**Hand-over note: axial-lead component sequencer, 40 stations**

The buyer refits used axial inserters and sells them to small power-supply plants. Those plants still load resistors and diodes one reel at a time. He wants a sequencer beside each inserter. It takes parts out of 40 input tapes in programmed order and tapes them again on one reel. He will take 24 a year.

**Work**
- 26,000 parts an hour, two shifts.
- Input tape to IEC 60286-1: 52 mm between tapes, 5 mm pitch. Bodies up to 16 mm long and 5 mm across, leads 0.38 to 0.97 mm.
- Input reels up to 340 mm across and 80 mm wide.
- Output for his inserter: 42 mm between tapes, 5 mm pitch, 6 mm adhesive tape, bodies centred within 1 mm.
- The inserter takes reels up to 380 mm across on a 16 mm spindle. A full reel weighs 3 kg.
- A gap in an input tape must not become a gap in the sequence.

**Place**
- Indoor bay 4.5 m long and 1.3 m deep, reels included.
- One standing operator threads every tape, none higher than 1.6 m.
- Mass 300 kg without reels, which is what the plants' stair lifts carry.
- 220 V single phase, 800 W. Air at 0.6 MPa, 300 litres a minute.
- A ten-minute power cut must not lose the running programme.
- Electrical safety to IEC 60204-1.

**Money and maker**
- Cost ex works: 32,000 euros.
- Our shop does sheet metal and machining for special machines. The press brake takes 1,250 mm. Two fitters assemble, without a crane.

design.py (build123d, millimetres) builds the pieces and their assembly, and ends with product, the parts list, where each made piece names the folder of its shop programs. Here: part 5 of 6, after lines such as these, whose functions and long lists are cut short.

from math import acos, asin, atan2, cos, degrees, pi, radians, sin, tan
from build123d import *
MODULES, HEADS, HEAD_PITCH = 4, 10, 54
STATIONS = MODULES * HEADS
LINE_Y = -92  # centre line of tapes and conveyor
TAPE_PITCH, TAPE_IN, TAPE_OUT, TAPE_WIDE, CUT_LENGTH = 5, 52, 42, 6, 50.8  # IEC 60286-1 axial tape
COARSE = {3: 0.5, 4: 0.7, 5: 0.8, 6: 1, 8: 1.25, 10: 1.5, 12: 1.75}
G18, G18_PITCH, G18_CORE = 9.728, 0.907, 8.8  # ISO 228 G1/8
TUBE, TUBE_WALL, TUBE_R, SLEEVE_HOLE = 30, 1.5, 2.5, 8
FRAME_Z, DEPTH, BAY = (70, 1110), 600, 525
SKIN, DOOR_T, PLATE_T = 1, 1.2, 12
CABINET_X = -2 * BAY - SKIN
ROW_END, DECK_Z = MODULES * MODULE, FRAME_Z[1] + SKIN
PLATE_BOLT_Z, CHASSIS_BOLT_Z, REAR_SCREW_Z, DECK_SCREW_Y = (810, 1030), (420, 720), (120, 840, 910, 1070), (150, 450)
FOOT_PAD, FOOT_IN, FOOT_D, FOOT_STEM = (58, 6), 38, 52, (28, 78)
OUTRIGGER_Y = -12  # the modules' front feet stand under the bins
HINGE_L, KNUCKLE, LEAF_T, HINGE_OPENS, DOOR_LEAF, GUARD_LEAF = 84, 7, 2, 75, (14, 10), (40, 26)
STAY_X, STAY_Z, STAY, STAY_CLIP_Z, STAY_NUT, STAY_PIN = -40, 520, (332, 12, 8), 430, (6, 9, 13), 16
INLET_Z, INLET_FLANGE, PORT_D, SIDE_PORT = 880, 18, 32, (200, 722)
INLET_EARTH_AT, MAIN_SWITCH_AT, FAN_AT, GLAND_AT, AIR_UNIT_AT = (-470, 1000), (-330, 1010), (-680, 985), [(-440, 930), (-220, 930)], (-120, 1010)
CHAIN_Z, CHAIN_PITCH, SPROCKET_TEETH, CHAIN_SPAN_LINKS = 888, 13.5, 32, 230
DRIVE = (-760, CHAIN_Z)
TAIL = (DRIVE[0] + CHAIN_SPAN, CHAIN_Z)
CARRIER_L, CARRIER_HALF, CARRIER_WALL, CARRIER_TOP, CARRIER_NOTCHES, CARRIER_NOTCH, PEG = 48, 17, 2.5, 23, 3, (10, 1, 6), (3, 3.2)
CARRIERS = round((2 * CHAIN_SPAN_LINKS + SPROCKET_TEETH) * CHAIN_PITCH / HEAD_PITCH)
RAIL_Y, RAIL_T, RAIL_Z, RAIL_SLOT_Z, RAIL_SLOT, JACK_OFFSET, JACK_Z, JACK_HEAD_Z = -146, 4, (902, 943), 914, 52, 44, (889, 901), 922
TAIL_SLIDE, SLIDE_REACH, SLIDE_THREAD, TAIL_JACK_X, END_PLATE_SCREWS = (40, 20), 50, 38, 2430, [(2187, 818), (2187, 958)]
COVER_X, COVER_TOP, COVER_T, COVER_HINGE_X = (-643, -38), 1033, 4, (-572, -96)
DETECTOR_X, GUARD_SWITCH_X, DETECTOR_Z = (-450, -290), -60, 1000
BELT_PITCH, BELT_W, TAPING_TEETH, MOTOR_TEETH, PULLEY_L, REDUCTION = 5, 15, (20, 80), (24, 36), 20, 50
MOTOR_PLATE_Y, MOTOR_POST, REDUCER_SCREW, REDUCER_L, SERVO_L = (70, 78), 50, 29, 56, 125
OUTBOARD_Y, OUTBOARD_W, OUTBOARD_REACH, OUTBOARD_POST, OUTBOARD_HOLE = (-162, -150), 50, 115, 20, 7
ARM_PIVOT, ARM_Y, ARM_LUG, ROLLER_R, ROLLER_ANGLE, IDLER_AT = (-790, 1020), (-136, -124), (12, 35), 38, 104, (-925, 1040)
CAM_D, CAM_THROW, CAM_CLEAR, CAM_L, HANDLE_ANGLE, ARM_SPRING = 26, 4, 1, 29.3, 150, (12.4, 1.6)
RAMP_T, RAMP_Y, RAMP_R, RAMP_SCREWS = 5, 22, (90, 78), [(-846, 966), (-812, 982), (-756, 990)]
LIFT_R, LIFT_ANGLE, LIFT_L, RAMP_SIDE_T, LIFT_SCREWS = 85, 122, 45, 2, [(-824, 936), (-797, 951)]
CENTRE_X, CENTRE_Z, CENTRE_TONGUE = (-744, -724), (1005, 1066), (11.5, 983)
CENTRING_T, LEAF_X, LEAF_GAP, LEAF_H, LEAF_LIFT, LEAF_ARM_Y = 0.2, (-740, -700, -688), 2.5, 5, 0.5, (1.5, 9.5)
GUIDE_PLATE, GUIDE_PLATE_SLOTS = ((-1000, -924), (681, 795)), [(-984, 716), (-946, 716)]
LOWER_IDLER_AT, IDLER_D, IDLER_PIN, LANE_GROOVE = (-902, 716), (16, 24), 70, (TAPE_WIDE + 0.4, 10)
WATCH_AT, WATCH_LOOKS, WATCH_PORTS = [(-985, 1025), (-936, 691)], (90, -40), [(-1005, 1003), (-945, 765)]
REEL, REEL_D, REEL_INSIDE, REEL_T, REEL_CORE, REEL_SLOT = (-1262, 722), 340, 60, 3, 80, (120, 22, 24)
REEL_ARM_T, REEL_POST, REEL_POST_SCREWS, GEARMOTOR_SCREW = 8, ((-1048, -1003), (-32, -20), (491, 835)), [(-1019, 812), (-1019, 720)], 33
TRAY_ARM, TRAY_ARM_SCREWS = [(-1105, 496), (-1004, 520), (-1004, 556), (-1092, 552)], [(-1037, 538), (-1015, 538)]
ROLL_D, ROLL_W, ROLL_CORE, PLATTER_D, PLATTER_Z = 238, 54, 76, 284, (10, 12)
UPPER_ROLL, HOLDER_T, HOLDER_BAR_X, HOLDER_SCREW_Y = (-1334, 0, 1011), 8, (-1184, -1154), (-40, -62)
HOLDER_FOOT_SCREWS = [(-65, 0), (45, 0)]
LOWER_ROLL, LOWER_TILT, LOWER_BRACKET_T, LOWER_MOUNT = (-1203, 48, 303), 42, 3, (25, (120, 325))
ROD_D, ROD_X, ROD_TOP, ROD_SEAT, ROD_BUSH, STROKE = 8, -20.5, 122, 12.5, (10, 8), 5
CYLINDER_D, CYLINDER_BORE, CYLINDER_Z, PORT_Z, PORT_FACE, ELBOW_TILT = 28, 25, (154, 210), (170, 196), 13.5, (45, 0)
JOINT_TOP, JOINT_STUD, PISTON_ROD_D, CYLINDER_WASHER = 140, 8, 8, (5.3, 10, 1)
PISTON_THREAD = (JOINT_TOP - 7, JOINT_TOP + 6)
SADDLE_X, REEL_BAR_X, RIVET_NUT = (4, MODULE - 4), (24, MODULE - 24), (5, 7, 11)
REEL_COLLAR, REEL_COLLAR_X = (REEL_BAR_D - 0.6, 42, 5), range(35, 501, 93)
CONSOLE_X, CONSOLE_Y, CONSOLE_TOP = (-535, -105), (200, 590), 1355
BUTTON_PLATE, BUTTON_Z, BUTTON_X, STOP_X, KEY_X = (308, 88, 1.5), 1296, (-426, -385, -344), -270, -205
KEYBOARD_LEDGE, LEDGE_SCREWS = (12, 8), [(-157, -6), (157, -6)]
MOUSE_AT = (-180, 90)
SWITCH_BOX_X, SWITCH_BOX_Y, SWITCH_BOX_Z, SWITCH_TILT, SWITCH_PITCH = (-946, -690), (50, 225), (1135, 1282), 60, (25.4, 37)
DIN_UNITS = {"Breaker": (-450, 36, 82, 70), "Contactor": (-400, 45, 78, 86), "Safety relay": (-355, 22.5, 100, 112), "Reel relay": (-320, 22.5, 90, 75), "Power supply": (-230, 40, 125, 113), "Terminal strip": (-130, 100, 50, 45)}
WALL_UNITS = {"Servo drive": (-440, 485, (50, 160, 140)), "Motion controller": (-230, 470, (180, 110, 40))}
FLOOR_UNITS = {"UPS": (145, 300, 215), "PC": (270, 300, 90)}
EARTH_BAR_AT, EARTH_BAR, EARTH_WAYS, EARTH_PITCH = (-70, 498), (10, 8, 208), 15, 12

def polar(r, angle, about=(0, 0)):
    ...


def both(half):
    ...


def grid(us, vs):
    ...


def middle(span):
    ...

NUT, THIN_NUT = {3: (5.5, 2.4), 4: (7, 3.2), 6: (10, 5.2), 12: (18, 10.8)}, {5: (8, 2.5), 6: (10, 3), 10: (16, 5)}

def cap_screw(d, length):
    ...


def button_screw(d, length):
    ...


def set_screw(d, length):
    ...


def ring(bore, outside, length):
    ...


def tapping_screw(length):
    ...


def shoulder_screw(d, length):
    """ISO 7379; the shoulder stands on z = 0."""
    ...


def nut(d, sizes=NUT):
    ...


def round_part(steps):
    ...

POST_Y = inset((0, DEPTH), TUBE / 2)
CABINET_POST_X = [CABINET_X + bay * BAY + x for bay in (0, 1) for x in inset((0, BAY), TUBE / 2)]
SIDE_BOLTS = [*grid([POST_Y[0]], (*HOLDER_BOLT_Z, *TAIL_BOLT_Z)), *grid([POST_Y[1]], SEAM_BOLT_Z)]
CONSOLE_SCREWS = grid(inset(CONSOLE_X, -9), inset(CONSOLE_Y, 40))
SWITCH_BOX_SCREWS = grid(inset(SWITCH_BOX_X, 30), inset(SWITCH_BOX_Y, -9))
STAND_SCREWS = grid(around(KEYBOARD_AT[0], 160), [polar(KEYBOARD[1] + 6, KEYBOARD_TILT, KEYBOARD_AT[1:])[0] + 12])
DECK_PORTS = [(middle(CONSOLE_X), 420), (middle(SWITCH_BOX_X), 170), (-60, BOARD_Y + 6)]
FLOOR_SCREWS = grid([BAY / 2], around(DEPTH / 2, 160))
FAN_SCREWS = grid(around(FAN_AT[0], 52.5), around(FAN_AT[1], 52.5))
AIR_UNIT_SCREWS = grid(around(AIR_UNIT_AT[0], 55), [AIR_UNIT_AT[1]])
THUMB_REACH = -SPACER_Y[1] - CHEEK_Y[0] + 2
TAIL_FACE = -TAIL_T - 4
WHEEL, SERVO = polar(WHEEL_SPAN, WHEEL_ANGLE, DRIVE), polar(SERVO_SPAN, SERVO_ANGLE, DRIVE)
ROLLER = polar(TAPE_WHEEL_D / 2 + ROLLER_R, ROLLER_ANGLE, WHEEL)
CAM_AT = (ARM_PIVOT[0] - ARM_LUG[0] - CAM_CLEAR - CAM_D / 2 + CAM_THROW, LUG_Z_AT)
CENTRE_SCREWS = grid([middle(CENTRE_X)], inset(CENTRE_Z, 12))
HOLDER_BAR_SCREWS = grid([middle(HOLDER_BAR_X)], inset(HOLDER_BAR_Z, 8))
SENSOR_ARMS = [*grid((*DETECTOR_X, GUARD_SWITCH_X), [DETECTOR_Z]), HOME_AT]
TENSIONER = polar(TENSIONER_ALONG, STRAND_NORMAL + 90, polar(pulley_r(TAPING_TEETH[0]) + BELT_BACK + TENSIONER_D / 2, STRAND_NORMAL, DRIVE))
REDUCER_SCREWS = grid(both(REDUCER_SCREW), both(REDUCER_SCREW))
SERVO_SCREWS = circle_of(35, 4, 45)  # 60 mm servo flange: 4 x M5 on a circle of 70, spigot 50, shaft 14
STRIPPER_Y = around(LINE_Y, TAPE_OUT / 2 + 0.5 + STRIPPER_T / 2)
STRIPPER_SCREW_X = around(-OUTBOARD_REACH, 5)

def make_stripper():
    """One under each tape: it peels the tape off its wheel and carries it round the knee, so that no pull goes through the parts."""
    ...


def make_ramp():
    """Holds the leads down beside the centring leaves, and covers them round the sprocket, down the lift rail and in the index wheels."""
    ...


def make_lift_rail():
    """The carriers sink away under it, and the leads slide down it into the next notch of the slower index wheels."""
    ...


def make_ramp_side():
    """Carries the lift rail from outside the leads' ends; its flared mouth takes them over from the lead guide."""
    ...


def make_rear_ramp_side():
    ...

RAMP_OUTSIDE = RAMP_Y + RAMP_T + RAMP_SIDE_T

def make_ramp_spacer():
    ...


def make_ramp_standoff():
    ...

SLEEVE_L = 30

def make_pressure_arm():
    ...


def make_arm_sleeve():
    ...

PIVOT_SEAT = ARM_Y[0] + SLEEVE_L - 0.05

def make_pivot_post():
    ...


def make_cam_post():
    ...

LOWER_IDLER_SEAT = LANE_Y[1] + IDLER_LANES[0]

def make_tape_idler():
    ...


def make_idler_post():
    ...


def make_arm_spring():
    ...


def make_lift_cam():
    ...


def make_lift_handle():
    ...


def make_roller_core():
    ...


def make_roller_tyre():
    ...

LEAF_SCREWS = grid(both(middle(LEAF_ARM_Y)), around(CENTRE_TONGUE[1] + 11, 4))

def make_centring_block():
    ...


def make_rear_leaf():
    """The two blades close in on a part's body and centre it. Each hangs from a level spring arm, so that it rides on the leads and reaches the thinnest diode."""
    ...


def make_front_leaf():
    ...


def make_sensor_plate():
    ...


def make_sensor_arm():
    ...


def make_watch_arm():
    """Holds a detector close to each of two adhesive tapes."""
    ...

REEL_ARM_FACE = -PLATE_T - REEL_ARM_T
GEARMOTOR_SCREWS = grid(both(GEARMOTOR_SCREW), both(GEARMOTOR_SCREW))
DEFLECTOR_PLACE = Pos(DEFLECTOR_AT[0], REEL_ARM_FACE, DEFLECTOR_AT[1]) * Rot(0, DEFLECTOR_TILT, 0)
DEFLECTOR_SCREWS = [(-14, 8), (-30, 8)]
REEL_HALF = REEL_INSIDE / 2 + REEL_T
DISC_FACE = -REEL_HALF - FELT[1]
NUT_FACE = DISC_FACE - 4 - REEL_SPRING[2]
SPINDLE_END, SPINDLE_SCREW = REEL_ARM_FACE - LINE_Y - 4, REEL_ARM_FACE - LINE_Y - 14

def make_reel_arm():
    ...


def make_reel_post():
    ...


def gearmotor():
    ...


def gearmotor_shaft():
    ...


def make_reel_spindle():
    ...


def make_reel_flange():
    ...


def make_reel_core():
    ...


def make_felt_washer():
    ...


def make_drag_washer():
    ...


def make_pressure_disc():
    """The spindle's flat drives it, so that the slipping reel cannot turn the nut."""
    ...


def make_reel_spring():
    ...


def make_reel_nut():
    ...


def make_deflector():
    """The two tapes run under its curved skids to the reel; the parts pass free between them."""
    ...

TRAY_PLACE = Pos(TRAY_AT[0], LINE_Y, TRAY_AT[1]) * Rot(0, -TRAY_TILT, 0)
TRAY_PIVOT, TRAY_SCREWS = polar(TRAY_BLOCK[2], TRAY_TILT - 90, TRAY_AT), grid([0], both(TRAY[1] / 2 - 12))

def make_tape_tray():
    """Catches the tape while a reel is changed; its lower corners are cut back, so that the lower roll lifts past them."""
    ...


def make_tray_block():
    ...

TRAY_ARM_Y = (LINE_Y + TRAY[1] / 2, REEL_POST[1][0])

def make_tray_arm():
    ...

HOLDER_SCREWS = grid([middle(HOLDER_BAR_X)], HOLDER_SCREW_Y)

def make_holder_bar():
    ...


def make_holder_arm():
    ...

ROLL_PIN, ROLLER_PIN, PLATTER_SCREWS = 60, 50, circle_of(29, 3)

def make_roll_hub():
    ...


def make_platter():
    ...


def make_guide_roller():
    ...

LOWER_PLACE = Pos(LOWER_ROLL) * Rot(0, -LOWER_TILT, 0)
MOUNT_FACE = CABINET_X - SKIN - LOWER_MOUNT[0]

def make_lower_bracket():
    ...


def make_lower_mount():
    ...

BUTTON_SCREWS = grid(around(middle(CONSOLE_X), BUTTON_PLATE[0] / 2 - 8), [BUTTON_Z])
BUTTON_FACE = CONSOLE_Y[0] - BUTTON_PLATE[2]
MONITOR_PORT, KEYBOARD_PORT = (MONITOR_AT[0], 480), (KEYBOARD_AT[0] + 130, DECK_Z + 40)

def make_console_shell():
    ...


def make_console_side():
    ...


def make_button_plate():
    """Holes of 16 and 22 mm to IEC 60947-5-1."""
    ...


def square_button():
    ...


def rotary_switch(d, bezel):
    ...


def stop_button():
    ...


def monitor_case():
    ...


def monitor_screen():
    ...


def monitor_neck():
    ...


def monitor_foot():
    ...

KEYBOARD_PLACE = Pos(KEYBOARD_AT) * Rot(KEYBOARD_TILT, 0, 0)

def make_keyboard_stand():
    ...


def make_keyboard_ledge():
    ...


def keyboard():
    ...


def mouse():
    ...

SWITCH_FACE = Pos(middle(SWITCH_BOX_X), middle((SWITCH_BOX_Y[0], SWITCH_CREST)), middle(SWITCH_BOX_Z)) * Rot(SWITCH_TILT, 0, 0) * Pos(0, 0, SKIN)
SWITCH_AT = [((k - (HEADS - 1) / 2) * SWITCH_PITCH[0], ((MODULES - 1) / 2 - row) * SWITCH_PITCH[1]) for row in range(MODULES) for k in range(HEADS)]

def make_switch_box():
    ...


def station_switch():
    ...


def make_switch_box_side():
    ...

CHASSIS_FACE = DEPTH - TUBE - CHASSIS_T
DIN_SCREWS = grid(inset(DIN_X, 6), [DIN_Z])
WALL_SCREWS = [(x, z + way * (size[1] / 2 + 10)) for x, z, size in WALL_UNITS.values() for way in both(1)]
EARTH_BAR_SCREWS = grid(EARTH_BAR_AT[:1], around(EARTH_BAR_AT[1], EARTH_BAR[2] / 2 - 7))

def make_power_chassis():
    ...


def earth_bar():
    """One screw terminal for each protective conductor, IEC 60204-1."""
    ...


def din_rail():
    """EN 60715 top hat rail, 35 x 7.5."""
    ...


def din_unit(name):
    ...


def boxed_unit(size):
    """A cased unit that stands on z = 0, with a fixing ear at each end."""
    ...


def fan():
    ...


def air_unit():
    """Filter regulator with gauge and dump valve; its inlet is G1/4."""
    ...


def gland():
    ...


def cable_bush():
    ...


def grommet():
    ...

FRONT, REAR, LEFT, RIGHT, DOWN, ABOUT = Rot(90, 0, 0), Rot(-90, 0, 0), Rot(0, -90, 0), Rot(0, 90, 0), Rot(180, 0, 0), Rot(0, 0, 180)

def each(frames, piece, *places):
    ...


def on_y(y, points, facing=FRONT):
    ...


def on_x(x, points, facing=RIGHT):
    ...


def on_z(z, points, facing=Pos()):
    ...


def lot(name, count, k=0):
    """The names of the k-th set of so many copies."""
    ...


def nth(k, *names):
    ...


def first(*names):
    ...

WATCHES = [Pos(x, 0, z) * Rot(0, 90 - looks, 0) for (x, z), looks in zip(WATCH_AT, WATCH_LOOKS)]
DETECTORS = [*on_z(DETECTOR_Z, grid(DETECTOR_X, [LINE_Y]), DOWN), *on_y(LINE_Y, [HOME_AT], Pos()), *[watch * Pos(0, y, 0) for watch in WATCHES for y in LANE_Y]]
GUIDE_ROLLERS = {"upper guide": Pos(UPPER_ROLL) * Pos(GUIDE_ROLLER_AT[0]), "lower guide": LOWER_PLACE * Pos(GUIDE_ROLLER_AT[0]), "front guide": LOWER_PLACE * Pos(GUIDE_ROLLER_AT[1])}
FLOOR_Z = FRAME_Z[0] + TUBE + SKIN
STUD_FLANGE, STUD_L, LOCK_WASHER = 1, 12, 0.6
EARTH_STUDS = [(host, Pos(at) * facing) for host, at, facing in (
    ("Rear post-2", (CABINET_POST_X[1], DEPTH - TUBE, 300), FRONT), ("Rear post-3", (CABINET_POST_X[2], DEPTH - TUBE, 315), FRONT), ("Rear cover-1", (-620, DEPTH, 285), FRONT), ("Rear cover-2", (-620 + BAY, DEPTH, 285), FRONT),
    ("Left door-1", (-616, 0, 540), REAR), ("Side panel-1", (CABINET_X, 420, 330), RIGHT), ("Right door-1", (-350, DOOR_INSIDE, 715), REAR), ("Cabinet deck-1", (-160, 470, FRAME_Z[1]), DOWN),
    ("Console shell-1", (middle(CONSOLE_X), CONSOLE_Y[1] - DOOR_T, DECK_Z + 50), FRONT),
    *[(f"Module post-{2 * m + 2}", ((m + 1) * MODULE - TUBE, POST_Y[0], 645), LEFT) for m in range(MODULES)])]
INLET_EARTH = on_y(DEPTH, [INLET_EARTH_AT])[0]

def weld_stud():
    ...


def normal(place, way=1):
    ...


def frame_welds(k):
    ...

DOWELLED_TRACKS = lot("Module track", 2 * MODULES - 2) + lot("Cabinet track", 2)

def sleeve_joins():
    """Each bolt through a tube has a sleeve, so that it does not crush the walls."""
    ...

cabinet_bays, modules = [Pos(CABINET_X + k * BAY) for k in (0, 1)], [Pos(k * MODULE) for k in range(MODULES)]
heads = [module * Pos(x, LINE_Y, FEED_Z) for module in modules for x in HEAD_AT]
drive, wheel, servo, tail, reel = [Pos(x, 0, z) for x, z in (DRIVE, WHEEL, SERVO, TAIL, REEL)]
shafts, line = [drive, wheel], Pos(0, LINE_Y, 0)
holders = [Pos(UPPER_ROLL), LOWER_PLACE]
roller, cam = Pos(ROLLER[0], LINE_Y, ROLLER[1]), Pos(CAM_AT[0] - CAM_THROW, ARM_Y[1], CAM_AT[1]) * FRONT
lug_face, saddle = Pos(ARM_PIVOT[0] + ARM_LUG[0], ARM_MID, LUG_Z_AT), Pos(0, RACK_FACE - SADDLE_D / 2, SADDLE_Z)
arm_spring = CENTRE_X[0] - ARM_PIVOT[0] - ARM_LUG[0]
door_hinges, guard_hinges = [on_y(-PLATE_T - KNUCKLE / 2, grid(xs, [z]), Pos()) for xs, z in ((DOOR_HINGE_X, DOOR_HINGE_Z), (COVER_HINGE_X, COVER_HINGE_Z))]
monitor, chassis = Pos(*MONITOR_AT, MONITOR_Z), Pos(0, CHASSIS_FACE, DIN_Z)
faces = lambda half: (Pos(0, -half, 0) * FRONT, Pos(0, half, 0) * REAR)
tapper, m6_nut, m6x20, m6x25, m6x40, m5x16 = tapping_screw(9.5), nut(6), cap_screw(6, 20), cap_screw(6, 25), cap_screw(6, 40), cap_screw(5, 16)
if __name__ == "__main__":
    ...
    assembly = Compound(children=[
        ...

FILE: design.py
        *each([wheel], make_stripper(), *[Pos(0, y, 0) for y in STRIPPER_Y]),  # Stripper
        *each([wheel], cap_screw(5, 60), *on_z(-OUTBOARD_W / 2, grid(STRIPPER_SCREW_X, STRIPPER_Y), DOWN)),  # Stripper screw
        *each([line], make_ramp(), *[Pos(0, y, 0) for y in both(RAMP_Y + RAMP_T / 2)]),  # Ramp
        *each([line], make_lift_rail(), *[Pos(0, y, 0) for y in both(RAMP_Y + RAMP_T / 2)]),  # Lift rail
        line * Pos(0, RAMP_SIDE_T / 2 - RAMP_OUTSIDE, 0) * make_ramp_side(),  # Ramp side-1
        line * Pos(0, RAMP_OUTSIDE - RAMP_SIDE_T / 2, 0) * make_rear_ramp_side(),  # Rear ramp side-1
        *each([line], button_screw(4, 6), *on_y(-RAMP_OUTSIDE, LIFT_SCREWS), *on_y(RAMP_OUTSIDE, LIFT_SCREWS, REAR)),  # Lift rail screw
        *each(on_y(LINE_Y + RAMP_Y, RAMP_SCREWS), make_ramp_spacer()),  # Ramp spacer
        *each(on_y(-PLATE_T, RAMP_SCREWS), make_ramp_standoff()),  # Ramp standoff
        *each(on_y(LINE_Y - RAMP_OUTSIDE, RAMP_SCREWS), cap_screw(5, 120)),  # Ramp screw
        make_centring_block(),  # Centring block-1
        line * make_front_leaf(),  # Front leaf-1
        line * make_rear_leaf(),  # Rear leaf-1
        *each([line], button_screw(3, 8), *on_x(CENTRE_X[1] + CENTRING_T, LEAF_SCREWS)),  # Leaf screw
        *each(on_y(-PLATE_T, [ARM_PIVOT]), make_pivot_post()),  # Pivot post
        *each(on_y(-PLATE_T, [CAM_AT]), make_cam_post()),  # Cam post
        *each(on_y(0, [ARM_PIVOT, CAM_AT, *CENTRE_SCREWS, LOWER_IDLER_AT], REAR), m6x25),  # Post screw
        make_pressure_arm(),  # Pressure arm-1
        *each(on_y(ARM_Y[0], [ARM_PIVOT], REAR), make_arm_sleeve()),  # Arm sleeve
        *each(on_y(PIVOT_SEAT, [ARM_PIVOT]), shoulder_screw(12, SLEEVE_L)),  # Arm pivot screw
        roller * REAR * make_roller_core(),  # Roller core-1
        *each([roller], make_roller_tyre(), *faces(TAPE_OUT / 2)),  # Roller tyre
        *each(on_y(ARM_Y[1], [ROLLER], REAR), shoulder_screw(12, ROLL_PIN)),  # Roller axle
        *each(on_y(-PLATE_T, [LOWER_IDLER_AT]), make_idler_post()),  # Idler post
        *each(idlers := on_y(ARM_Y[1], [IDLER_AT], REAR) + on_y(LOWER_IDLER_SEAT, [LOWER_IDLER_AT]), make_tape_idler()),  # Tape idler
        *each(idlers, shoulder_screw(8, IDLER_PIN)),  # Idler screw
        *each([lug_face], cap_screw(5, 8), RIGHT, Pos(arm_spring) * LEFT),  # Spring seat screw
        lug_face * RIGHT * make_arm_spring(),  # Arm spring-1
        cam * make_lift_cam(),  # Lift cam-1
        cam * Rot(0, 0, HANDLE_ANGLE) * Pos(CAM_D / 2, 0, CAM_L - 4.5) * RIGHT * make_lift_handle(),  # Lift handle-1
        cam * Pos(CAM_THROW, 0, CAM_L + 0.1) * ring(8.4, 16, 0.5),  # Cam wave washer-1
        cam * Pos(CAM_THROW, 0, 0) * shoulder_screw(8, SLEEVE_L),  # Cam pivot screw-1
        make_sensor_plate(),  # Sensor plate-1
        *each(on_y(-PLATE_T - RAIL_T, GUIDE_PLATE_SLOTS), cap_screw(5, 12)),  # Sensor plate screw
        *each(on_y(0, SENSOR_ARMS, Pos()), make_sensor_arm()),  # Sensor arm
        *each(on_y(0, [*SENSOR_ARMS, WATCH_AT[0]], REAR), cap_screw(5, 25)),  # Sensor arm screw
        *each(WATCHES, make_watch_arm()),  # Watch arm
        *each(on_y(-PLATE_T, WATCH_AT[:1]), ring(5.3, 12, RAIL_T)),  # Watch spacer
        *each(on_y(-PLATE_T, WATCH_AT[1:], REAR), m5x16),  # Watch screw
        *each(on_y(-PLATE_T, WATCH_PORTS[:1]) + on_y(-PLATE_T - RAIL_T, WATCH_PORTS[1:]), cable_bush()),  # Cable bush
        *each(DETECTORS, round_part([(6, 0, 22)]), Pos(0, 0, -7)),  # Detector
        Pos(GUARD_SWITCH_X, LINE_Y, DETECTOR_Z) * round_part([(6, -6, 22), (3, 22, COVER_TOP - COVER_T - DETECTOR_Z)]),  # Guard switch-1
        *each([*DETECTORS, Pos(GUARD_SWITCH_X, LINE_Y, DETECTOR_Z)], nut(6, THIN_NUT), Pos(0, 0, 6)),  # Sensor nut

        make_reel_arm(),  # Reel arm-1
        make_reel_post(),  # Reel post-1
        *each(on_y(REEL_POST[1][0], REEL_POST_SCREWS), cap_screw(6, 30)),  # Reel post screw
        reel * Pos(0, -PLATE_T, 0) * REAR * gearmotor(),  # Gearmotor-1
        reel * Pos(0, -PLATE_T, 0) * REAR * gearmotor_shaft(),  # Gearmotor shaft-1
        *each([reel], cap_screw(5, 20), *on_y(REEL_ARM_FACE, GEARMOTOR_SCREWS)),  # Gearmotor screw
        (spindle := reel * line * REAR) * make_reel_spindle(),  # Reel spindle-1
        spindle * Pos(12, 0, SPINDLE_SCREW) * RIGHT * set_screw(5, 8),  # Spindle set screw-1
        *each([reel * line], make_reel_flange(), *faces(REEL_INSIDE / 2)),  # Reel flange
        spindle * Pos(0, 0, -REEL_INSIDE / 2) * make_reel_core(),  # Reel core-1
        *each([reel * line * face for face in faces(REEL_HALF)], make_felt_washer()),  # Felt washer
        spindle * Pos(0, 0, DISC_FACE - 4) * make_pressure_disc(),  # Pressure disc-1
        spindle * Pos(0, 0, NUT_FACE) * make_reel_spring(),  # Reel spring-1
        spindle * Pos(0, 0, NUT_FACE) * make_reel_nut(),  # Reel nut-1
        DEFLECTOR_PLACE * make_deflector(),  # Deflector-1
        *each([DEFLECTOR_PLACE], button_screw(4, 10), *on_y(-2, DEFLECTOR_SCREWS)),  # Deflector screw
        TRAY_PLACE * make_tape_tray(),  # Tape tray-1
        TRAY_PLACE * make_tray_block(),  # Tray block-1
        *each([TRAY_PLACE], button_screw(4, 10), *on_z(DOOR_T, TRAY_SCREWS)),  # Tray screw
        make_tray_arm(),  # Tray arm-1
        *each(on_y(TRAY_ARM_Y[0], TRAY_ARM_SCREWS), m6x20),  # Tray arm screw
        *each(on_y(TRAY_ARM_Y[1], [TRAY_PIVOT], REAR), cap_screw(8, 25)),  # Tray pivot screw
        make_holder_bar(),  # Holder bar-1
        *each(on_y(0, HOLDER_BAR_SCREWS, REAR), m6x25),  # Holder bar screw
        *each(holders, make_holder_arm()),  # Holder arm
        *each(on_z(UPPER_ROLL[2], HOLDER_SCREWS), m6x20),  # Holder arm screw
        *each([LOWER_PLACE], cap_screw(6, 10), *on_z(-HOLDER_T - LOWER_BRACKET_T, HOLDER_FOOT_SCREWS, DOWN)),  # Holder foot screw
        *each(GUIDE_ROLLERS.values(), make_guide_roller(), Pos(0, 0, 0.1)),  # Guide roller
        *each(GUIDE_ROLLERS.values(), shoulder_screw(12, ROLLER_PIN)),  # Guide roller pin
        make_lower_mount(),  # Lower mount-1
        make_lower_bracket(),  # Lower bracket-1
        *each(on_x(MOUNT_FACE - LOWER_BRACKET_T, SIDE_BOLTS[:2], LEFT), cap_screw(6, 70)),  # Holder bolt
        *each(holders, make_drag_washer()),  # Drag washer
        *each(holders, make_roll_hub()),  # Roll hub
        *each(holders, make_platter()),  # Platter
        *each(holders, tapping_screw(13), *on_z(PLATTER_Z[0], PLATTER_SCREWS, DOWN)),  # Platter screw
        *each(holders, shoulder_screw(12, ROLL_PIN)),  # Roll pin
        *each([*holders, *GUIDE_ROLLERS.values()], nut(10, THIN_NUT), Pos(0, 0, -HOLDER_T) * DOWN),  # Pin nut
        *each(holders, ring(ROLL_CORE, ROLL_D, ROLL_W), Pos(0, 0, PLATTER_Z[1])),  # Tape roll

        make_console_shell(),  # Console shell-1
        *each([Pos(x, middle(CONSOLE_Y), 0) * turn for x, turn in zip(CONSOLE_X, (ABOUT, Pos()))], make_console_side()),  # Console side
        *each(on_z(DECK_Z + DOOR_T, CONSOLE_SCREWS) + on_z(DECK_Z + SKIN, SWITCH_BOX_SCREWS) + on_z(DECK_Z + 2, STAND_SCREWS), tapper),  # Console screw
        make_button_plate(),  # Button plate-1
        *each(on_y(BUTTON_FACE, BUTTON_SCREWS), tapper),  # Button plate screw
        *each(on_y(BUTTON_FACE, grid(BUTTON_X[::2], [BUTTON_Z])), square_button()),  # Green button
        Pos(BUTTON_X[1], BUTTON_FACE, BUTTON_Z) * FRONT * square_button(),  # Red button-1
        Pos(STOP_X, BUTTON_FACE, BUTTON_Z) * FRONT * stop_button(),  # Stop button-1
        Pos(KEY_X, BUTTON_FACE, BUTTON_Z) * FRONT * rotary_switch(16, 20),  # Key switch-1
        monitor * monitor_case(),  # Monitor-1
        monitor * monitor_screen(),  # Monitor screen-1
        monitor * monitor_neck(),  # Monitor neck-1
        monitor * monitor_foot(),  # Monitor foot-1
        make_keyboard_stand(),  # Keyboard stand-1
        KEYBOARD_PLACE * make_keyboard_ledge(),  # Keyboard ledge-1
        *each([KEYBOARD_PLACE], button_screw(4, 16), *on_z(KEYBOARD_LEDGE[1], LEDGE_SCREWS)),  # Ledge screw
        *each([KEYBOARD_PLACE], nut(4), *on_z(-2, LEDGE_SCREWS, DOWN)),  # Ledge nut
        KEYBOARD_PLACE * keyboard(),  # Keyboard-1
        Pos(*MOUSE_AT, DECK_Z) * mouse(),  # Mouse-1
        make_switch_box(),  # Switch box-1
        *each([Pos(SWITCH_BOX_X[0]), Pos(SWITCH_BOX_X[1] - SKIN)], make_switch_box_side()),  # Switch box side
        *each([SWITCH_FACE], station_switch(), *on_z(0, SWITCH_AT)),  # Station switch
        *each([SWITCH_FACE], ring(10, 14, 3), *on_z(-SKIN, SWITCH_AT, DOWN)),  # Ring nut M10
        *each(on_z(DECK_Z, DECK_PORTS) + on_z(CONSOLE_TOP, [MONITOR_PORT]) + on_y(CONSOLE_Y[0], [KEYBOARD_PORT]) + on_x(CABINET_X - SKIN, [SIDE_PORT], LEFT) + on_x(-SKIN, [SIDE_PORT], LEFT), grommet()),  # Grommet
        make_power_chassis(),  # Power chassis-1
        *each(on_y(DEPTH, grid(CABINET_POST_X[2:], CHASSIS_BOLT_Z), REAR), m6x40),  # Chassis bolt
        *each(on_y(CHASSIS_FACE, grid(CABINET_POST_X[2:], CHASSIS_BOLT_Z)), m6_nut),  # Chassis nut
        chassis * din_rail(),  # DIN rail-1
        chassis * din_unit("Breaker"),  # Breaker-1
        chassis * din_unit("Contactor"),  # Contactor-1
        chassis * din_unit("Safety relay"),  # Safety relay-1
        chassis * din_unit("Reel relay"),  # Reel relay-1
        chassis * din_unit("Power supply"),  # Power supply-1
        chassis * din_unit("Terminal strip"),  # Terminal strip-1
        *each(on_y(CHASSIS_FACE, [WALL_UNITS["Servo drive"][:2]]), boxed_unit(WALL_UNITS["Servo drive"][2])),  # Servo drive
        *each(on_y(CHASSIS_FACE, [WALL_UNITS["Motion controller"][:2]]), boxed_unit(WALL_UNITS["Motion controller"][2])),  # Motion controller
        *each(on_y(CHASSIS_FACE - 1, DIN_SCREWS) + on_y(CHASSIS_FACE - 2, WALL_SCREWS), button_screw(4, 6)),  # Chassis screw
        *each(on_y(CHASSIS_FACE, [EARTH_BAR_AT], Pos()), earth_bar()),  # Earth bar
        *each(on_y(CHASSIS_FACE - EARTH_BAR[1], EARTH_BAR_SCREWS), cap_screw(4, 20)),  # Earth screw
        *each(on_y(DEPTH - TUBE, EARTH_BAR_SCREWS, REAR), ring(4.3, 8, LOCK_WASHER)),  # Earth bar washer
        *each(on_y(DEPTH - TUBE + LOCK_WASHER, EARTH_BAR_SCREWS, REAR), nut(4)),  # Earth bar nut
        *each([place for _, place in EARTH_STUDS], weld_stud()),  # Earth stud
        INLET_EARTH * Pos(0, 0, -2) * DOWN * button_screw(6, 12),  # Panel earth screw-1
        *each(earth_points := [*[place * Pos(0, 0, STUD_FLANGE) for _, place in EARTH_STUDS], INLET_EARTH], ring(6.4, 11, LOCK_WASHER)),  # Earth washer
        *each(earth_points, m6_nut, Pos(0, 0, LOCK_WASHER)),  # Earth nut
        cabinet_bays[0] * Pos(BAY / 2, DEPTH / 2, FLOOR_Z) * boxed_unit(FLOOR_UNITS["UPS"]),  # UPS-1
        cabinet_bays[1] * Pos(BAY / 2, DEPTH / 2, FLOOR_Z) * boxed_unit(FLOOR_UNITS["PC"]),  # PC-1

        *each(cabinet_bays, tapper, *on_z(FLOOR_Z + 2, FLOOR_SCREWS)),  # Unit screw
        *each(on_y(DEPTH + 2, [MAIN_SWITCH_AT], REAR), rotary_switch(22, 48)),  # Main switch
        *each(on_y(DEPTH, [FAN_AT]), fan()),  # Fan
        *each(on_y(DEPTH + 2, [AIR_UNIT_AT], Pos()), air_unit()),  # Air unit
        *each(on_y(DEPTH + 2, FAN_SCREWS, REAR) + on_y(DEPTH + 4, AIR_UNIT_SCREWS, REAR), tapping_screw(13)),  # Inlet screw
        *each(on_y(DEPTH + 2, GLAND_AT, REAR), gland()),  # Gland
        *each(on_y(DEPTH, GLAND_AT) + on_y(CONSOLE_Y[0], grid((*BUTTON_X, KEY_X), [BUTTON_Z]), REAR), ring(16, 22, 5)),  # Ring nut M16
        *each(on_y(DEPTH, [MAIN_SWITCH_AT]) + on_y(CONSOLE_Y[0], [(STOP_X, BUTTON_Z)], REAR), ring(22, 29, 6)),  # Ring nut M22
    ])

    def made(material, finish, *names, **more):
        return {name: {"folder": name.lower().replace(" ", "_"), "material": material, "finish": finish, **more} for name in names}

    def standard(bought, *names, **more):
        return {name: {"bought": bought, **more} for name in names}

    def unit(name, bought, finish, grams, *threads, **more):
        return {name: {"bought": bought, "finish": finish, "grams": grams, **({"threads": list(threads)} if threads else {}), **more}}

    def thread(male, d, start, end, pitch=None):
        point = lambda p: list(p) if isinstance(p, tuple) else [0, 0, p]
        return {"male": male, "d": d, "pitch": pitch or COARSE[d], "from": point(start), "to": point(end)}

    def tapped(d, points, span):
        return [thread(False, d, (*p, span[0]), (*p, span[1])) for p in points]

    def shoulder(name, d, length):
        return unit(name, f"shoulder screw ISO 7379 {d} x {length}, M{d - 2}", "steel", round(d * d * (length + 25) / 162), thread(True, d - 2, 0, -d - 3), material="steel")

    def hinge(name, at, axis=(0, -1, 0), on="frame", **more):
        return {"name": name, "type": "hinge", "on": on, "moves": name, "at": list(at) if len(at) == 3 else [at[0], LINE_Y, at[1]], "axis": list(axis), **more}

    def joined(kind, copies, others):
        return [[copy, others[n * len(others) // len(copies)], kind] for n, copy in enumerate(copies)]

    GREY, PANEL_GREY, PLATE_GREY, WHITE, DARK, BLACK, NAVY = "#b4c6cf paint", "#9fadb8 paint", "#aebab8 paint", "#f4f6f6 paint", "#33465a paint", "#12141c paint", "#182336 paint"
    S235, DC01, SS304, C45, O1, FREE_CUTTING = "mild steel S235", "steel DC01", "stainless steel 304", "steel C45", "tool steel O1", "free-cutting steel 11SMnPb30"
    AL6061, AL6063, AL5052, POM = "aluminium 6061-T6", "aluminium 6063-T6", "aluminium 5052-H32", "acetal (POM)"
    CYLINDER, SERVO_MOTOR = "double-acting air cylinder, bore 25, stroke 5, 0.6 MPa, NBR seals", "AC servo motor 220 V 400 W, 1.27 N m, 3000 rpm, 60 mm flange, with 17 bit encoder"
    REDUCER, GEARMOTOR, MONITOR_UNIT = "strain wave reducer, size 20, 50:1", "geared AC motor 220 V 25 W, 80 mm, 120:1, with capacitor", "17 inch LCD monitor with stand, 220 V 25 W"
    DOOR_HINGE, GUARD_HINGE = "butt hinge 84 x 28 with 75 degree stop", "torque hinge 84 x 80 with 75 degree stop, 0.8 N m"
    every = range(STATIONS)
    notch_turn = 360 / (SPROCKET_TEETH * CHAIN_PITCH / HEAD_PITCH * CARRIER_NOTCHES)

    def beat(n):
        strokes = {f"stroke {k + 1}": STROKE * ((k + n) % 2) for k in every}
        rollers = {"upper roll": 7, "lower roll": 7, **dict.fromkeys(GUIDE_ROLLERS, 36), "upper idler": 107, "lower idler": 107, "belt tensioner": 45, "reel spindle": 25}
        return {"move": {"conveyor": n * CARRIER_NOTCHES * notch_turn, **{name: turn * n for name, turn in rollers.items()}, **strokes}, "seconds": 0.6, "steady": True}

    product = {
        "name": "Axial-lead component sequencer, 40 stations",
        "yearly": 24,
        "pieces": {
            **made(S235, BLACK, "Cabinet post", "Module post", "Rear post", "Cabinet rail", "Module rail", "Panel rail", "Cross rail", "Tail plate"),
            **made(S235, BLACK, "Foot pad", threads=tapped(12, [(FOOT_IN, FOOT_IN)], (0, -FOOT_PAD[1]))),
            **made(S235, BLACK, "Outrigger pad", threads=tapped(12, [(FOOT_IN, OUTRIGGER_Y)], (0, -FOOT_PAD[1]))),
            **made(DC01, GREY, "Side panel", "Left door", "Right door", "Stay clip", "Bin front", "Bin back", "Bin end", "Bin brace", "Cabinet deck", "Rear cover"),
            **made(DC01, PANEL_GREY, "Recessed panel", "Tail guard face", "Tail guard band", "Tail end plate", "Lower bracket"),
            **made(DC01, WHITE, "Console shell", "Console side", "Button plate", "Switch box", "Switch box side"),
            **made(DC01, DARK, "Module chute", "Cabinet chute"),
            **made(DC01, BLACK, "Deflector", "Belt shield"),
            **made("galvanised steel DX51D", "zinc steel", "Cabinet floor"),
            **made(AL5052, GREY, "Module deck", "Inlet panel", "Reel bracket", "Upper reel bracket"),
            **made(AL5052, WHITE, "Keyboard stand"),
            **made(AL6061, WHITE, "Keyboard ledge"),
            **made(AL5052, DARK, "Lane comb"),
            **made(AL5052, "#4a86a0 paint", "Board hood"),
            **made(AL5052, "aluminium", "Cylinder channel", "Power chassis", "Platter", "Module lead guide", "Cabinet lead guide"),
            **made(AL5052, "#6e5058 paint", "Module skirt", "Cabinet skirt"),
            **made(AL6061, NAVY, "Mounting plate"),
            **made(AL6061, PLATE_GREY, "Taping plate", "Outboard bar", "Outboard post", "Tape wheel", "Pressure arm", "Centring block", "Holder bar"),
            **made(AL6061, PANEL_GREY, "Sensor plate", "Lower mount"),
            **made(AL6061, DARK, "Reel arm", "Sprocket hub", "Taping hub"),
            **made(AL6061, BLACK, "Reel post", "Tray arm", "Holder arm", "Pressure disc"),
            **made(AL6061, BLACK, "Reel nut", threads=[thread(False, 12, 0, -12)]),
            **made(AL6061, "#5d7890 paint", "Lane finger"),
            **made(AL6061, "aluminium", "Track bracket", "Module front rail", "Cabinet front rail", "Module fence carrier", "Cabinet fence carrier", "Module fence", "Cabinet fence", "Jack block", "Tail hub", "Rack upright",
                   "Bearing housing", "Motor post", "Motor plate", "Ramp spacer", "Ramp standoff", "Sensor arm", "Watch arm", "Tray block", "Idler post", "Tape saddle", "Lane bar", "Door stay"),
            **made(AL6063, "aluminium", "Manifold", "Wire duct"),
            **made("aluminium A356", NAVY, "Head body"),
            **made(SS304, "stainless steel", "Tape guide", "Edge guide", "Drop guide", "Stripper", "Ramp", "Lift rail", "Ramp side", "Rear ramp side", "Reel bar"),
            **made(DC01, NAVY, "Tape tray"),
            **made(C45, "steel", "Feed shaft", "Main shaft", "Sprocket", "Index wheel", "Pallet fork", "Push rod"),
            **made(C45, "blackened steel", "Feed knob"),
            **made(O1, "steel", "Feed wheel", "Leading cutter", "Trailing cutter", "Star wheel"),
            **made(FREE_CUTTING, "steel", "Feed hub", "Pivot post", "Cam post", "Tensioner post", "Main spacer", "Tail spacer"),
            **made(FREE_CUTTING, "zinc steel", "Bin stud"),
            **made(FREE_CUTTING, "steel", "Tail axle", threads=[thread(True, 12, TAIL_FACE - LINE_Y, TAIL_FACE - LINE_Y + 22)]),
            **made(FREE_CUTTING, "blackened steel", "Reel spindle", threads=[thread(True, 12, NUT_FACE - 14, NUT_FACE + 8)]),
            **made(FREE_CUTTING, "steel", "Lift handle", threads=[thread(True, 5, 0, -6)]),
            **made(FREE_CUTTING, "steel", "Lift cam", threads=[thread(False, 5, (*polar(CAM_D / 2, HANDLE_ANGLE), CAM_L - 4.5), (*polar(CAM_D / 2 - 7, HANDLE_ANGLE), CAM_L - 4.5))]),
            **made(S235, "zinc steel", "Tail slide", threads=[thread(False, 12, (0, 0, 0), (0, TAIL_SLIDE[1], 0))]),
            **made(S235, "zinc steel", "Tail jack"),
            **made("phosphor bronze", "bronze", "Arm sleeve"),
            **made("stainless spring steel 301", "stainless steel", "Front leaf", "Rear leaf"),
            **made("spring steel", "blackened steel", "Arm spring", "Reel spring"),
            **made(POM, "white plastic", "Carrier", set=True),
            **made(POM, "white plastic", "Roller core", "Tape idler", "Tensioner roller"),
            **made(POM, "#b8cce6 plastic", "Guide roller"),
            **made(POM, "#566a82 plastic", "Roll hub"),
            **made("HDPE", "white plastic", "Module track", "Cabinet track"),
            **made("ABS", "#0b0b18 plastic", "Reel flange", "Reel core"),
            **made("rubber NBR", "#eeeae0 plastic", "Roller tyre"),
            **made("rubber NBR", "black rubber", "Reel collar"),
            **made("felt", "#30323a plastic", "Felt washer", "Drag washer"),
            **made("PC", "clear", "Guard cover"),
            **made("FR4", "green plastic", "Station board"),
            **standard("TAPPING 4.2x9.5", "Door screw", "Catch screw", "Panel screw", "Deck screw", "Floor screw", "Rear screw", "Hood screw", "Console screw", "Button plate screw", "Unit screw", finish="blackened steel"),
            **standard("TAPPING 4.2x13", "Platter screw", "Inlet screw"),
            **standard("ISO4762 M4x10", "Sprocket screw"),
            **standard("ISO4762 M4x20", "Jack block screw", "Earth screw"),
            **standard("ISO4762 M5x8", "Spring seat screw"),
            **standard("ISO4762 M5x10", "Fence screw"),
            **standard("ISO4762 M5x12", "Skirt screw", "Sensor plate screw"),
            **standard("ISO4762 M5x14", "Cylinder screw"),
            **standard("ISO4762 M5x16", "Watch screw", "Head screw", "Reducer screw", "Servo screw"),
            **standard("ISO4762 M5x20", "Gearmotor screw"),
            **standard("ISO4762 M5x25", "Bracket screw", "Saddle screw", "Sensor arm screw"),
            **standard("ISO4762 M5x30", "Manifold screw"),
            **standard("ISO4762 M5x35", "Channel screw"),
            **standard("ISO4762 M5x60", "Stripper screw"),
            **standard("ISO4762 M5x120", "Ramp screw"),
            **standard("ISO4762 M6x10", "Holder foot screw"),
            **standard("ISO4762 M6x16", "End screw"),
            **standard("ISO4762 M6x20", "Tensioner screw", "Tail jack screw", "Housing screw", "Motor plate screw", "Tray arm screw", "Holder arm screw"),
            **standard("ISO4762 M6x25", "Post screw", "Holder bar screw"),
            **standard("ISO4762 M6x30", "Reel post screw", finish="zinc steel"),
            **standard("ISO4762 M6x40", "Reel bracket bolt", "Mounting plate bolt", "Taping plate bolt", "Chassis bolt"),
            **standard("ISO4762 M6x45", "Tail bolt", "Upright bolt", "Stud bolt"),
            **standard("ISO4762 M6x70", "Seam bolt", "Holder bolt"),
            **standard("ISO4762 M8x25", "Tray pivot screw"),
            **standard("ISO4762 M8x55", "Tension screw"),
            **standard("ISO7380 M3x6", "Board screw"),
            **standard("ISO7380 M3x8", "Leaf screw"),
            **standard("ISO7380 M3x10", "Hinge screw", "Leaf bolt", "Guide screw", finish="zinc steel"),
            **standard("ISO7380 M4x6", "Chassis screw", "Lift rail screw", "Shield screw"),
            **standard("ISO7380 M4x10", "Chute screw", "Duct screw", "Deflector screw", "Tray screw"),
            **standard("ISO7380 M4x16", "Cutter screw", "Wheel screw", finish="zinc steel"),
            **standard("ISO7380 M4x16", "Ledge screw", finish="blackened steel"),
            **standard("ISO7380 M5x8", "Guard screw", "End plate screw", finish="zinc steel"),
            **standard("ISO7380 M5x12", "Rail screw"),
            **standard("ISO7380 M6x12", "Panel earth screw", finish="zinc steel"),
            **standard("ISO7380 M6x25", "Motor post screw", "Outboard screw", finish="zinc steel"),
            **standard("ISO7380 M6x40", "Side bolt", finish="zinc steel"),
            **standard("ISO10642 M4x20", "Track screw"), **standard("ISO2338 5x16", "Track dowel"), **standard("ISO2338 2x4", "Hub pin"),
            **standard("ISO4026 M4x5", "Feed set screw", "Motor set screw"),
            **standard("ISO4026 M5x8", "Hub set screw", "Spindle set screw"),
            **standard("ISO4032 M3", "Leaf nut"), **standard("ISO4032 M4", "Earth bar nut", "Ledge nut"),
            **standard("ISO4032 M6", "Seam nut", "Side nut", "Stud nut", "Reel bracket nut", "Chassis nut", "Earth nut"),
            **standard("ISO4032 M12", "Foot nut"),
            **standard("ISO4035 M5", "Rod nut"), **standard("ISO4035 M6", "Sensor nut"), **standard("ISO4035 M10", "Pin nut"),
            **standard("DIN137 M8", "Cam wave washer"), **standard("ISO7089 M5", "Cylinder washer"),
            **standard("STANDOFF M3x8", "Board standoff"),  # self-clinching, pressed into the deck
            **standard("BEARING 6004", "Main bearing outer ring", "Main bearing inner ring"),
            **standard("BEARING 6002", "Tail bearing outer ring", "Tail bearing inner ring"),
            **standard("BEARING 6001", "Outboard bearing outer ring", "Outboard bearing inner ring"),
            **shoulder("Arm pivot screw", 12, SLEEVE_L), **shoulder("Roller axle", 12, ROLL_PIN), **shoulder("Roll pin", 12, ROLL_PIN), **shoulder("Guide roller pin", 12, ROLLER_PIN), **shoulder("Cam pivot screw", 8, SLEEVE_L),
            **shoulder("Idler screw", 8, IDLER_PIN), **shoulder("Tensioner pin", 8, PULLEY_L), **shoulder("Stay pivot screw", 8, STAY_PIN), **unit("Stay rivet nut", "flush rivet nut M6", "zinc steel", 3, thread(False, 6, 0, STAY_NUT[2]), material="steel"),
            **unit("Door catch", "magnetic catch 30 N with interlock switch 24 V", "black plastic", 14),
            **unit("Earth stud", "weld stud ISO 13918 PT M6 x 12", "copper", 2.8, thread(True, 6, STUD_FLANGE, STUD_L), material="steel"),
            **unit("Earth bar", "earth bar, tinned brass, 15 screw terminals", "zinc steel", 152, material="brass"),
            **unit("Earth washer", "serrated lock washer DIN 6798 A 6.4", "zinc steel", 0.4, material="steel"), **unit("Earth bar washer", "serrated lock washer DIN 6798 A 4.3", "zinc steel", 0.2, material="steel"),
            **unit("Levelling foot", "rigid levelling foot M12 x 50, base 52", "#1c2836 paint", 100, thread(True, 12, *FOOT_STEM), material="steel"),
            **standard("slotted spring pin ISO 13337 8 x 30, as a sleeve for M6", "Seam sleeve", "Side sleeve", "Front sleeve", "Rear sleeve", "Rail sleeve", finish="zinc steel", material="steel", grams=4),
            **unit("Saddle plug", "ribbed tube plug 40 x 2", "grey plastic", 10, material="LDPE"), **unit("Reel bar plug", "ribbed tube plug 14 x 2, flush", "black plastic", 1, material="LDPE"),
            **unit("Saddle rivet nut", "flush rivet nut M5", "zinc steel", 1.6, thread(False, 5, 0, RIVET_NUT[2]), material="steel"),
            **unit("Door hinge", DOOR_HINGE, BLACK, 28, material="steel"), **unit("Door hinge leaf", DOOR_HINGE, BLACK, 24, material="steel"),
            **unit("Guard hinge", GUARD_HINGE, WHITE, 60, material="steel"), **unit("Guard hinge leaf", GUARD_HINGE, WHITE, 55, material="steel"),
            **unit("Jack screw", "flat knurled screw DIN 653 M5 x 35", "blackened steel", 14, thread(True, 5, 0, -35), material="steel"),
            **unit("Guide thumb screw", "knurled thumb screw DIN 464 M5 x 20", "blackened steel", 16, thread(True, 5, 0, -THUMB_REACH), material="steel"),
            **unit("Finger thumb screw", "knurled thumb screw DIN 464 M5 x 20", "blackened steel", 16, thread(True, 5, 0, -THUMB_REACH), material="steel"),
            **unit("Chain", "matched two-strand attachment roller chain, pitch 13.5, 492 links", "steel", 4800, material="steel"),  # a special pitch, made to order by a chain maker
            **unit("Feed bush", "sintered bronze bush ISO 2795 8 x 12 x 12", "bronze", 5, material="sintered bronze"),
            **unit("Flanged bush", "flanged sintered bronze bush ISO 2795 8 x 12 x 12, flange 16 x 2", "bronze", 6, material="sintered bronze"),
            **unit("Rod bush", "PTFE-lined wrapped bush ISO 3547 8 x 10 x 8", "zinc steel", 1.7, material="steel"),
            **unit("Floating joint", "floating joint M5, 0.5 mm offset, 5 degrees", "chrome", 13, thread(True, 5, ROD_TOP, ROD_TOP - JOINT_STUD), thread(False, 5, JOINT_TOP, JOINT_TOP - JOINT_STUD - 1), material="steel"),
            **unit("Detent plunger", "ball plunger M4 x 9", "blackened steel", 1, thread(True, 4, -0.5, -9), material="steel"),
            **unit("Refire sensor", "reflective photo sensor 24 V, NPN, M5 nose", "black plastic", 8, thread(True, 5, (0, 0, 0), (4, 0, 0))),
            **unit("Air cylinder", CYLINDER, "#7f93a8 paint", 55, thread(False, 5, CYLINDER_Z[1], CYLINDER_Z[1] - 9), *[thread(False, 5, (PORT_FACE, 0, z), (PORT_FACE - 4.5, 0, z)) for z in PORT_Z], material="aluminium"),
            **unit("Piston rod", CYLINDER, "chrome", 16, thread(True, 5, *PISTON_THREAD), material="steel"),
            **unit("Air elbow", "swivel push-in elbow M5 with O-ring and meter-out flow control, for 4 mm tube", "black plastic", 5, thread(True, 5, (0, 0, 0), (-3.5, 0, 0))),
            **unit("Valve", "5/2 solenoid valve 24 V 1.5 W with two-core lead, G1/8 banjo stem with sealing rings, 4 mm push-in outlets", "#8e98a2 plastic", 60, thread(True, G18, 0, -5, G18_PITCH)),
            **unit("Air fitting", "push-in fitting G1/8 with O-ring, for 8 mm tube", "chrome", 14, thread(True, G18, 0, -6, G18_PITCH), material="brass"),
            **unit("Link elbow", "swivel push-in elbow G1/8 with O-ring, for 8 mm tube", "chrome", 18, thread(True, G18, 0, -6, G18_PITCH), material="brass"),
            **unit("Air plug", "blanking plug G1/8 with O-ring", "chrome", 8, thread(True, G18, 0, -6, G18_PITCH), material="brass"),
            **unit("Hub key", "parallel key DIN 6885 A 6 x 6 x 56", "steel", 15, material="steel"), **unit("Pulley key", "parallel key DIN 6885 A 5 x 5 x 32", "steel", 6, material="steel"),
            **unit("Motor key", "parallel key DIN 6885 A 5 x 5 x 22", "steel", 4, material="steel"),
            **standard("large washer ISO 7093 M6", "End washer", "Tensioner washer", finish="zinc steel", material="steel", grams=3),
            **unit("Taping pinion pulley", "timing pulley GT 5M, 20 teeth, bore 15 keyed", "aluminium", 32, material="aluminium"),
            **unit("Taping wheel pulley", "timing pulley GT 5M, 80 teeth, on a single-position torque limiter 12 N m, bore 15 keyed", "aluminium", 880, material="aluminium"),
            **unit("Drive pulley", "timing pulley GT 5M, 36 teeth, bore 15 keyed", "aluminium", 110, material="aluminium"),
            **unit("Motor pulley", "timing pulley GT 5M, 24 teeth, bore 15 keyed", "aluminium", 45, thread(False, 4, (16, 0, PULLEY_L / 2), (9.8, 0, PULLEY_L / 2)), material="aluminium"),
            **unit("Taping belt", "timing belt GT3 525-5MGT-15", "black rubber", 30), **unit("Motor belt", "timing belt GT3 550-5MGT-15", "black rubber", 32),
            **unit("Reducer case", REDUCER, "aluminium", 900, *tapped(5, REDUCER_SCREWS, (0, 12)), *tapped(5, SERVO_SCREWS, (REDUCER_L, REDUCER_L - 12)), material="aluminium"),
            **unit("Flexspline", REDUCER, "steel", 300, material="steel"), **unit("Wave generator", REDUCER, "steel", 150, material="steel"),
            **unit("Servo stator", SERVO_MOTOR, BLACK, 900, material="aluminium"), **unit("Servo rotor", SERVO_MOTOR, "steel", 350, material="steel"), **unit("Servo encoder", SERVO_MOTOR, "#a02020 plastic", 100),
            **unit("Detector", "photo sensor 24 V, NPN, M6 barrel", "chrome", 3, thread(True, 6, 0, 22)), **unit("Watch spacer", "spacer 5.3 x 12 x 4", "aluminium", 1, material="aluminium"),
            **unit("Guard switch", "plunger interlock switch 24 V, M6 barrel", "chrome", 4, thread(True, 6, -6, 22)),
            **unit("Gearmotor", GEARMOTOR, BLACK, 2200, *tapped(5, GEARMOTOR_SCREWS, (0, 14)), material="aluminium"), **unit("Gearmotor shaft", GEARMOTOR, "steel", 120, material="steel"),
            **unit("Tape roll", "twin bulk roll of 6 mm adhesive tape, cross-wound on a 76 mm core", "#6c7d96 plastic", 900, prop=True),
            **unit("Green button", "square push button 16 mm, 24 V", "#2f8a6a plastic", 15, thread(True, 16, 0, -32, 1.5)), **unit("Red button", "square push button 16 mm, 24 V, red", "#8a1c34 plastic", 15, thread(True, 16, 0, -32, 1.5)),
            **unit("Stop button", "emergency stop button 22 mm, two break contacts", "#c8204a plastic", 60, thread(True, 22, 0, -44, 1.5)),
            **unit("Key switch", "key switch 16 mm, 24 V", "chrome", 30, thread(True, 16, 0, -36, 1.5)), **unit("Main switch", "lockable two-pole main switch 230 V 16 A, 22 mm, with auxiliary contact and terminal shroud", "#c8204a plastic", 110, thread(True, 22, 0, -36, 1.5)),
            **unit("Station switch", "push button 10 mm, 24 V", "#6f7f8a plastic", 3, thread(True, 10, 0, -14, 1)), **unit("Ring nut M10", "ring nut M10 x 1", "zinc steel", 1.5, thread(False, 10, 0, 3, 1), material="brass"),
            **unit("Ring nut M16", "ring nut M16 x 1.5", "black plastic", 2, thread(False, 16, 0, 5, 1.5)), **unit("Ring nut M22", "ring nut M22 x 1.5", "black plastic", 3, thread(False, 22, 0, 6, 1.5)),
            **unit("Monitor", MONITOR_UNIT, "#14243c plastic", 2000), **unit("Monitor screen", MONITOR_UNIT, "#6fa4dc plastic", 600),
            **unit("Monitor neck", MONITOR_UNIT, "#8aa4bc plastic", 500), **unit("Monitor foot", MONITOR_UNIT, "#20262e plastic", 900),
            **unit("Keyboard", "compact USB keyboard", "#0e1a30 plastic", 480), **unit("Mouse", "USB mouse", "white plastic", 85),
            **unit("Grommet", "rubber grommet for a 32 mm hole", "black rubber", 4, material="rubber"), **unit("Cable bush", "push-in rubber grommet for a 12 mm hole", "black rubber", 0.3, material="rubber"),
            **unit("Gland", "cable gland M16 x 1.5", "grey plastic", 9, thread(True, 16, 0, -9, 1.5)),
            **unit("DIN rail", "top hat rail EN 60715 35 x 7.5", "zinc steel", 140, material="steel"),
            **unit("Breaker", "two-pole circuit breaker 230 V C6, IP20, with rail clip", "white plastic", 220), **unit("Contactor", "contactor 230 V 9 A, coil 24 V, IP20, with rail clip", "grey plastic", 350),
            **unit("Safety relay", "two-channel safety relay 24 V, with rail clip", "yellow plastic", 190), **unit("Reel relay", "solid-state relay 230 V 3 A, input 24 V, IP20, with rail clip", "black plastic", 120),
            **unit("Power supply", "power supply 220 V to 24 V 5 A, IP20, with rail clip", "aluminium", 600), **unit("Terminal strip", "double-deck terminal strip, 40 ways, with rail clip", "grey plastic", 260),
            **unit("Servo drive", "servo drive 220 V 400 W, 2.8 A, 8.4 A peak, IP20, with 24 V logic supply", "#2a2e34 plastic", 900), **unit("Motion controller", "real-time motion and I/O controller 24 V, with a 5 V serial port", "#30506e paint", 500),
            **unit("UPS", "UPS 220 V 1 kVA, sealed lead battery", "black plastic", 9000), **unit("PC", "industrial PC 220 V 90 W", "#50565e paint", 3500),
            **unit("Fan", "fan 120 x 25, 24 V 3 W", "black plastic", 150, material="PA6"), **unit("Air unit", "filter regulator G1/4 with gauge and 24 V dump valve", "#d8dadc paint", 650),
        },
        "bodies": {
            "frame": [],
            "conveyor": [*first("Main shaft", "Main spacer", "Sprocket hub", "Hub key", "Hub set screw", "Pulley key", "Taping pinion pulley", "Drive pulley", "End washer", "End screw", "Outboard bearing inner ring"),
                         *lot("Sprocket", 2), *lot("Sprocket screw", 8), *lot("Main bearing inner ring", 2)],
            "taping wheel": [*nth(1, "Main shaft", "Main spacer", "Hub key", "Hub set screw", "Pulley key", "End washer", "End screw", "Outboard bearing inner ring"), *first("Taping hub", "Taping wheel pulley"),
                             *lot("Index wheel", 2), *lot("Tape wheel", 2), *lot("Wheel screw", 8), *lot("Main bearing inner ring", 2, 1)],
            "tail idler": [*first("Tail hub"), *lot("Sprocket", 2, 1), *lot("Sprocket screw", 8, 1), *lot("Tail bearing outer ring", 2)],
            "reducer output": first("Flexspline", "Motor key", "Motor pulley", "Motor set screw"),
            "servo rotor": first("Servo rotor", "Wave generator"),
            "pressure arm": first("Pressure arm", "Arm sleeve", "Roller axle", "Idler screw", "Spring seat screw"),
            "pressure roller": [*first("Roller core"), *lot("Roller tyre", 2)],
            "lift lever": first("Lift cam", "Lift handle"),
            "reel spindle": [*first("Gearmotor shaft", "Reel spindle", "Spindle set screw", "Pressure disc", "Reel spring", "Reel nut"), *lot("Felt washer", 2)],
            "reel slip": [*first("Reel core"), *lot("Reel flange", 2)],
            **{name: nth(k, "Guide roller") for k, name in enumerate(GUIDE_ROLLERS)},
            "upper idler": nth(0, "Tape idler"), "lower idler": nth(1, "Tape idler"), "belt tensioner": first("Tensioner roller"),
            **{name: [*nth(k, "Roll hub", "Platter", "Tape roll"), *lot("Platter screw", 3, k)] for k, name in enumerate(("upper roll", "lower roll"))},
            "door stay": first("Door stay"),
            "door": [*first("Right door", "Stay clip"), *nth(6, "Earth stud", "Earth washer", "Earth nut"), *lot("Door hinge leaf", 2), *lot("Leaf bolt", 4), *lot("Leaf nut", 4)],
            "guard": [*first("Guard cover"), *lot("Guard hinge leaf", 2), *lot("Leaf bolt", 4, 1), *lot("Leaf nut", 4, 1)],
            **{f"stroke {k + 1}": nth(k, "Pallet fork", "Push rod", "Floating joint", "Piston rod", "Rod nut") for k in every},
            **{f"index {k + 1}": [*nth(k, "Feed shaft", "Feed hub", "Star wheel", "Feed knob"), *lot("Hub pin", 3, k), *lot("Feed wheel", 2, k), *lot("Feed set screw", 2, k)] for k in every},
        },
        # Set screws, shoulder screws, end screws and the threads of floating joints and cylinders take medium threadlocker.
        "joins": [
            *[weld for k in range(MODULES + 2) for weld in frame_welds(k)],  # MIG fillets; below, sheet seams are TIG stitches and studs are stud-welded
            *[weld for name, count in (("Bin back", 2), ("Bin end", 4), ("Bin brace", 2)) for weld in joined("weld", lot(name, count), lot("Bin front", 2))],
            *[[f"Earth stud-{n + 1}", host, "weld"] for n, (host, _) in enumerate(EARTH_STUDS)], [*first("Stay clip", "Right door"), "weld"],
            *joined("weld", lot("Bin end", 4), lot("Bin back", 2)), *joined("weld", lot("Bin brace", 2), lot("Bin back", 2)),
            *joined("weld", lot("Console side", 2), first("Console shell")), *joined("weld", lot("Switch box side", 2), first("Switch box")), [*first("Tail guard face", "Tail guard band"), "weld"],
            *[[upper, lower, kind] for lower, upper, kind in joined("rests", lot("Bin stud", 4), lot("Bin back", 2)) + joined("rests", lot("Reel bracket", 2 * MODULES), lot("Reel bar", 2 * MODULES)[::2]) + joined("rests", lot("Upper reel bracket", 2 * MODULES), lot("Reel bar", 2 * MODULES)[1::2])],
            [*first("Monitor foot", "Console shell"), "rests"], [*first("Keyboard", "Keyboard stand"), "rests"], [*first("Mouse", "Cabinet deck"), "rests"], *joined("rests", lot("Tape roll", 2), lot("Platter", 2)),
            *joined("stake", lot("Carrier", CARRIERS), first("Chain")), *joined("press", lot("Board standoff", 8 * MODULES), lot("Module deck", MODULES)),
            *[fit for name, count, host in (("Feed bush", 1, "Head body"), ("Flanged bush", 1, "Head body"), ("Rod bush", 2, "Head body"), ("Hub pin", 3, "Feed hub"), ("Feed wheel", 2, "Feed hub"), ("Star wheel", 1, "Feed hub"), ("Push rod", 1, "Pallet fork"))
              for fit in joined("press", lot(name, count * STATIONS), lot(host, STATIONS))],
            *joined("press", lot("Main bearing outer ring", 4), lot("Bearing housing", 2)), *joined("press", lot("Outboard bearing inner ring", 2), lot("Main shaft", 2)),
            *joined("press", lot("Tail bearing outer ring", 2), first("Tail hub")), *joined("press", lot("Track dowel", 2 * len(DOWELLED_TRACKS)), DOWELLED_TRACKS),
            [*first("Wave generator", "Servo rotor"), "press"],  # the reducer's own clamping hub grips the motor's shaft
            [*first("Arm sleeve", "Pressure arm"), "press"], *joined("press", lot("Roller tyre", 2), first("Roller core")), *joined("press", lot("Cable bush", 2), first("Taping plate", "Sensor plate")),
            *sleeve_joins(), ["Stay rivet nut-1", "Cabinet post-4", "crimp"], *joined("crimp", lot("Saddle rivet nut", 2 * MODULES), lot("Tape saddle", MODULES)),
            *joined("press", lot("Saddle plug", 2 * MODULES), lot("Tape saddle", MODULES)), *joined("press", lot("Reel bar plug", 4 * MODULES), lot("Reel bar", 2 * MODULES)),
            *joined("press", lot("Reel collar", 2 * MODULES * len(REEL_COLLAR_X)), lot("Reel bar", 2 * MODULES)), *joined("glue", lot("Reel flange", 2), first("Reel core")), *joined("clamp", first(*DIN_UNITS), first("DIN rail")),
        ],
        "joints": [
            hinge("conveyor", DRIVE), hinge("taping wheel", WHEEL), hinge("tail idler", TAIL), hinge("reducer output", SERVO), hinge("servo rotor", SERVO),
            hinge("pressure arm", ARM_PIVOT, (0, 1, 0), range=[0, 13]), hinge("pressure roller", ROLLER, on="pressure arm"),
            hinge("lift lever", CAM_AT, (0, 1, 0), holds_by=first("Cam wave washer", "Lift cam")),
            hinge("reel spindle", REEL, (0, 1, 0)), hinge("reel slip", REEL, on="reel spindle", holds_by=first("Felt washer", "Reel flange")),
            *[hinge(name, tuple(place.position), normal(place)) for name, place in (*zip(("upper roll", "lower roll"), holders), *GUIDE_ROLLERS.items())],
            hinge("upper idler", IDLER_AT, (0, 1, 0), on="pressure arm"), hinge("lower idler", LOWER_IDLER_AT), hinge("belt tensioner", TENSIONER, (0, 1, 0)),
            hinge("door", tuple(door_hinges[0].position), (-1, 0, 0), range=[0, HINGE_OPENS], holds_by="hand"),  # its catch keeps it shut and its stay open
            hinge("door stay", (STAY_X, POST_Y[0], STAY_Z), (-1, 0, 0), slack=True),
            hinge("guard", tuple(guard_hinges[0].position), (-1, 0, 0), range=[0, HINGE_OPENS], holds_by=first("Guard hinge", "Guard hinge leaf")),
            *[{"name": f"stroke {k + 1}", "type": "slide", "on": "frame", "moves": f"stroke {k + 1}", "at": list((heads[k] * rod).position), "axis": [0, 0, -1], "range": [0, STROKE]} for k in every],
            *[hinge(f"index {k + 1}", tuple(heads[k].position)) for k in every],
        ],
        "stops": [{"joint": joint, "at": HINGE_OPENS, "between": first(f"{joint.title()} hinge leaf", f"{joint.title()} hinge")} for joint in ("door", "guard")],
        "couples": [
            {"follows": "reducer output", "drive": "conveyor", "between": first("Motor pulley", "Drive pulley"), "belt": "Motor belt-1"},
            {"follows": "servo rotor", "drive": "reducer output", "ratio": -REDUCTION, "between": first("Wave generator", "Flexspline"), "unit": True},
            {"follows": "taping wheel", "drive": "conveyor", "between": first("Taping wheel pulley", "Taping pinion pulley"), "belt": "Taping belt-1"},
            *[{"follows": "tail idler", "drive": "conveyor", "between": nth(k + 2, "Sprocket") + nth(k, "Sprocket"), "belt": "Chain-1"} for k in (0, 1)],
            {"follows": "pressure roller", "drive": "taping wheel", "between": first("Roller tyre", "Tape wheel"), "friction": True},
        ],
        "followers": [
            {"joint": "pressure arm", "between": first("Pressure arm", "Lift cam"), "toward": -1},
            # Going down and coming back, the fork turns the feed wheels on by half a notch each.
            *[{"joint": f"index {k + 1}", "between": nth(k, "Star wheel", "Pallet fork"), "pushed": True} for k in every],
        ],
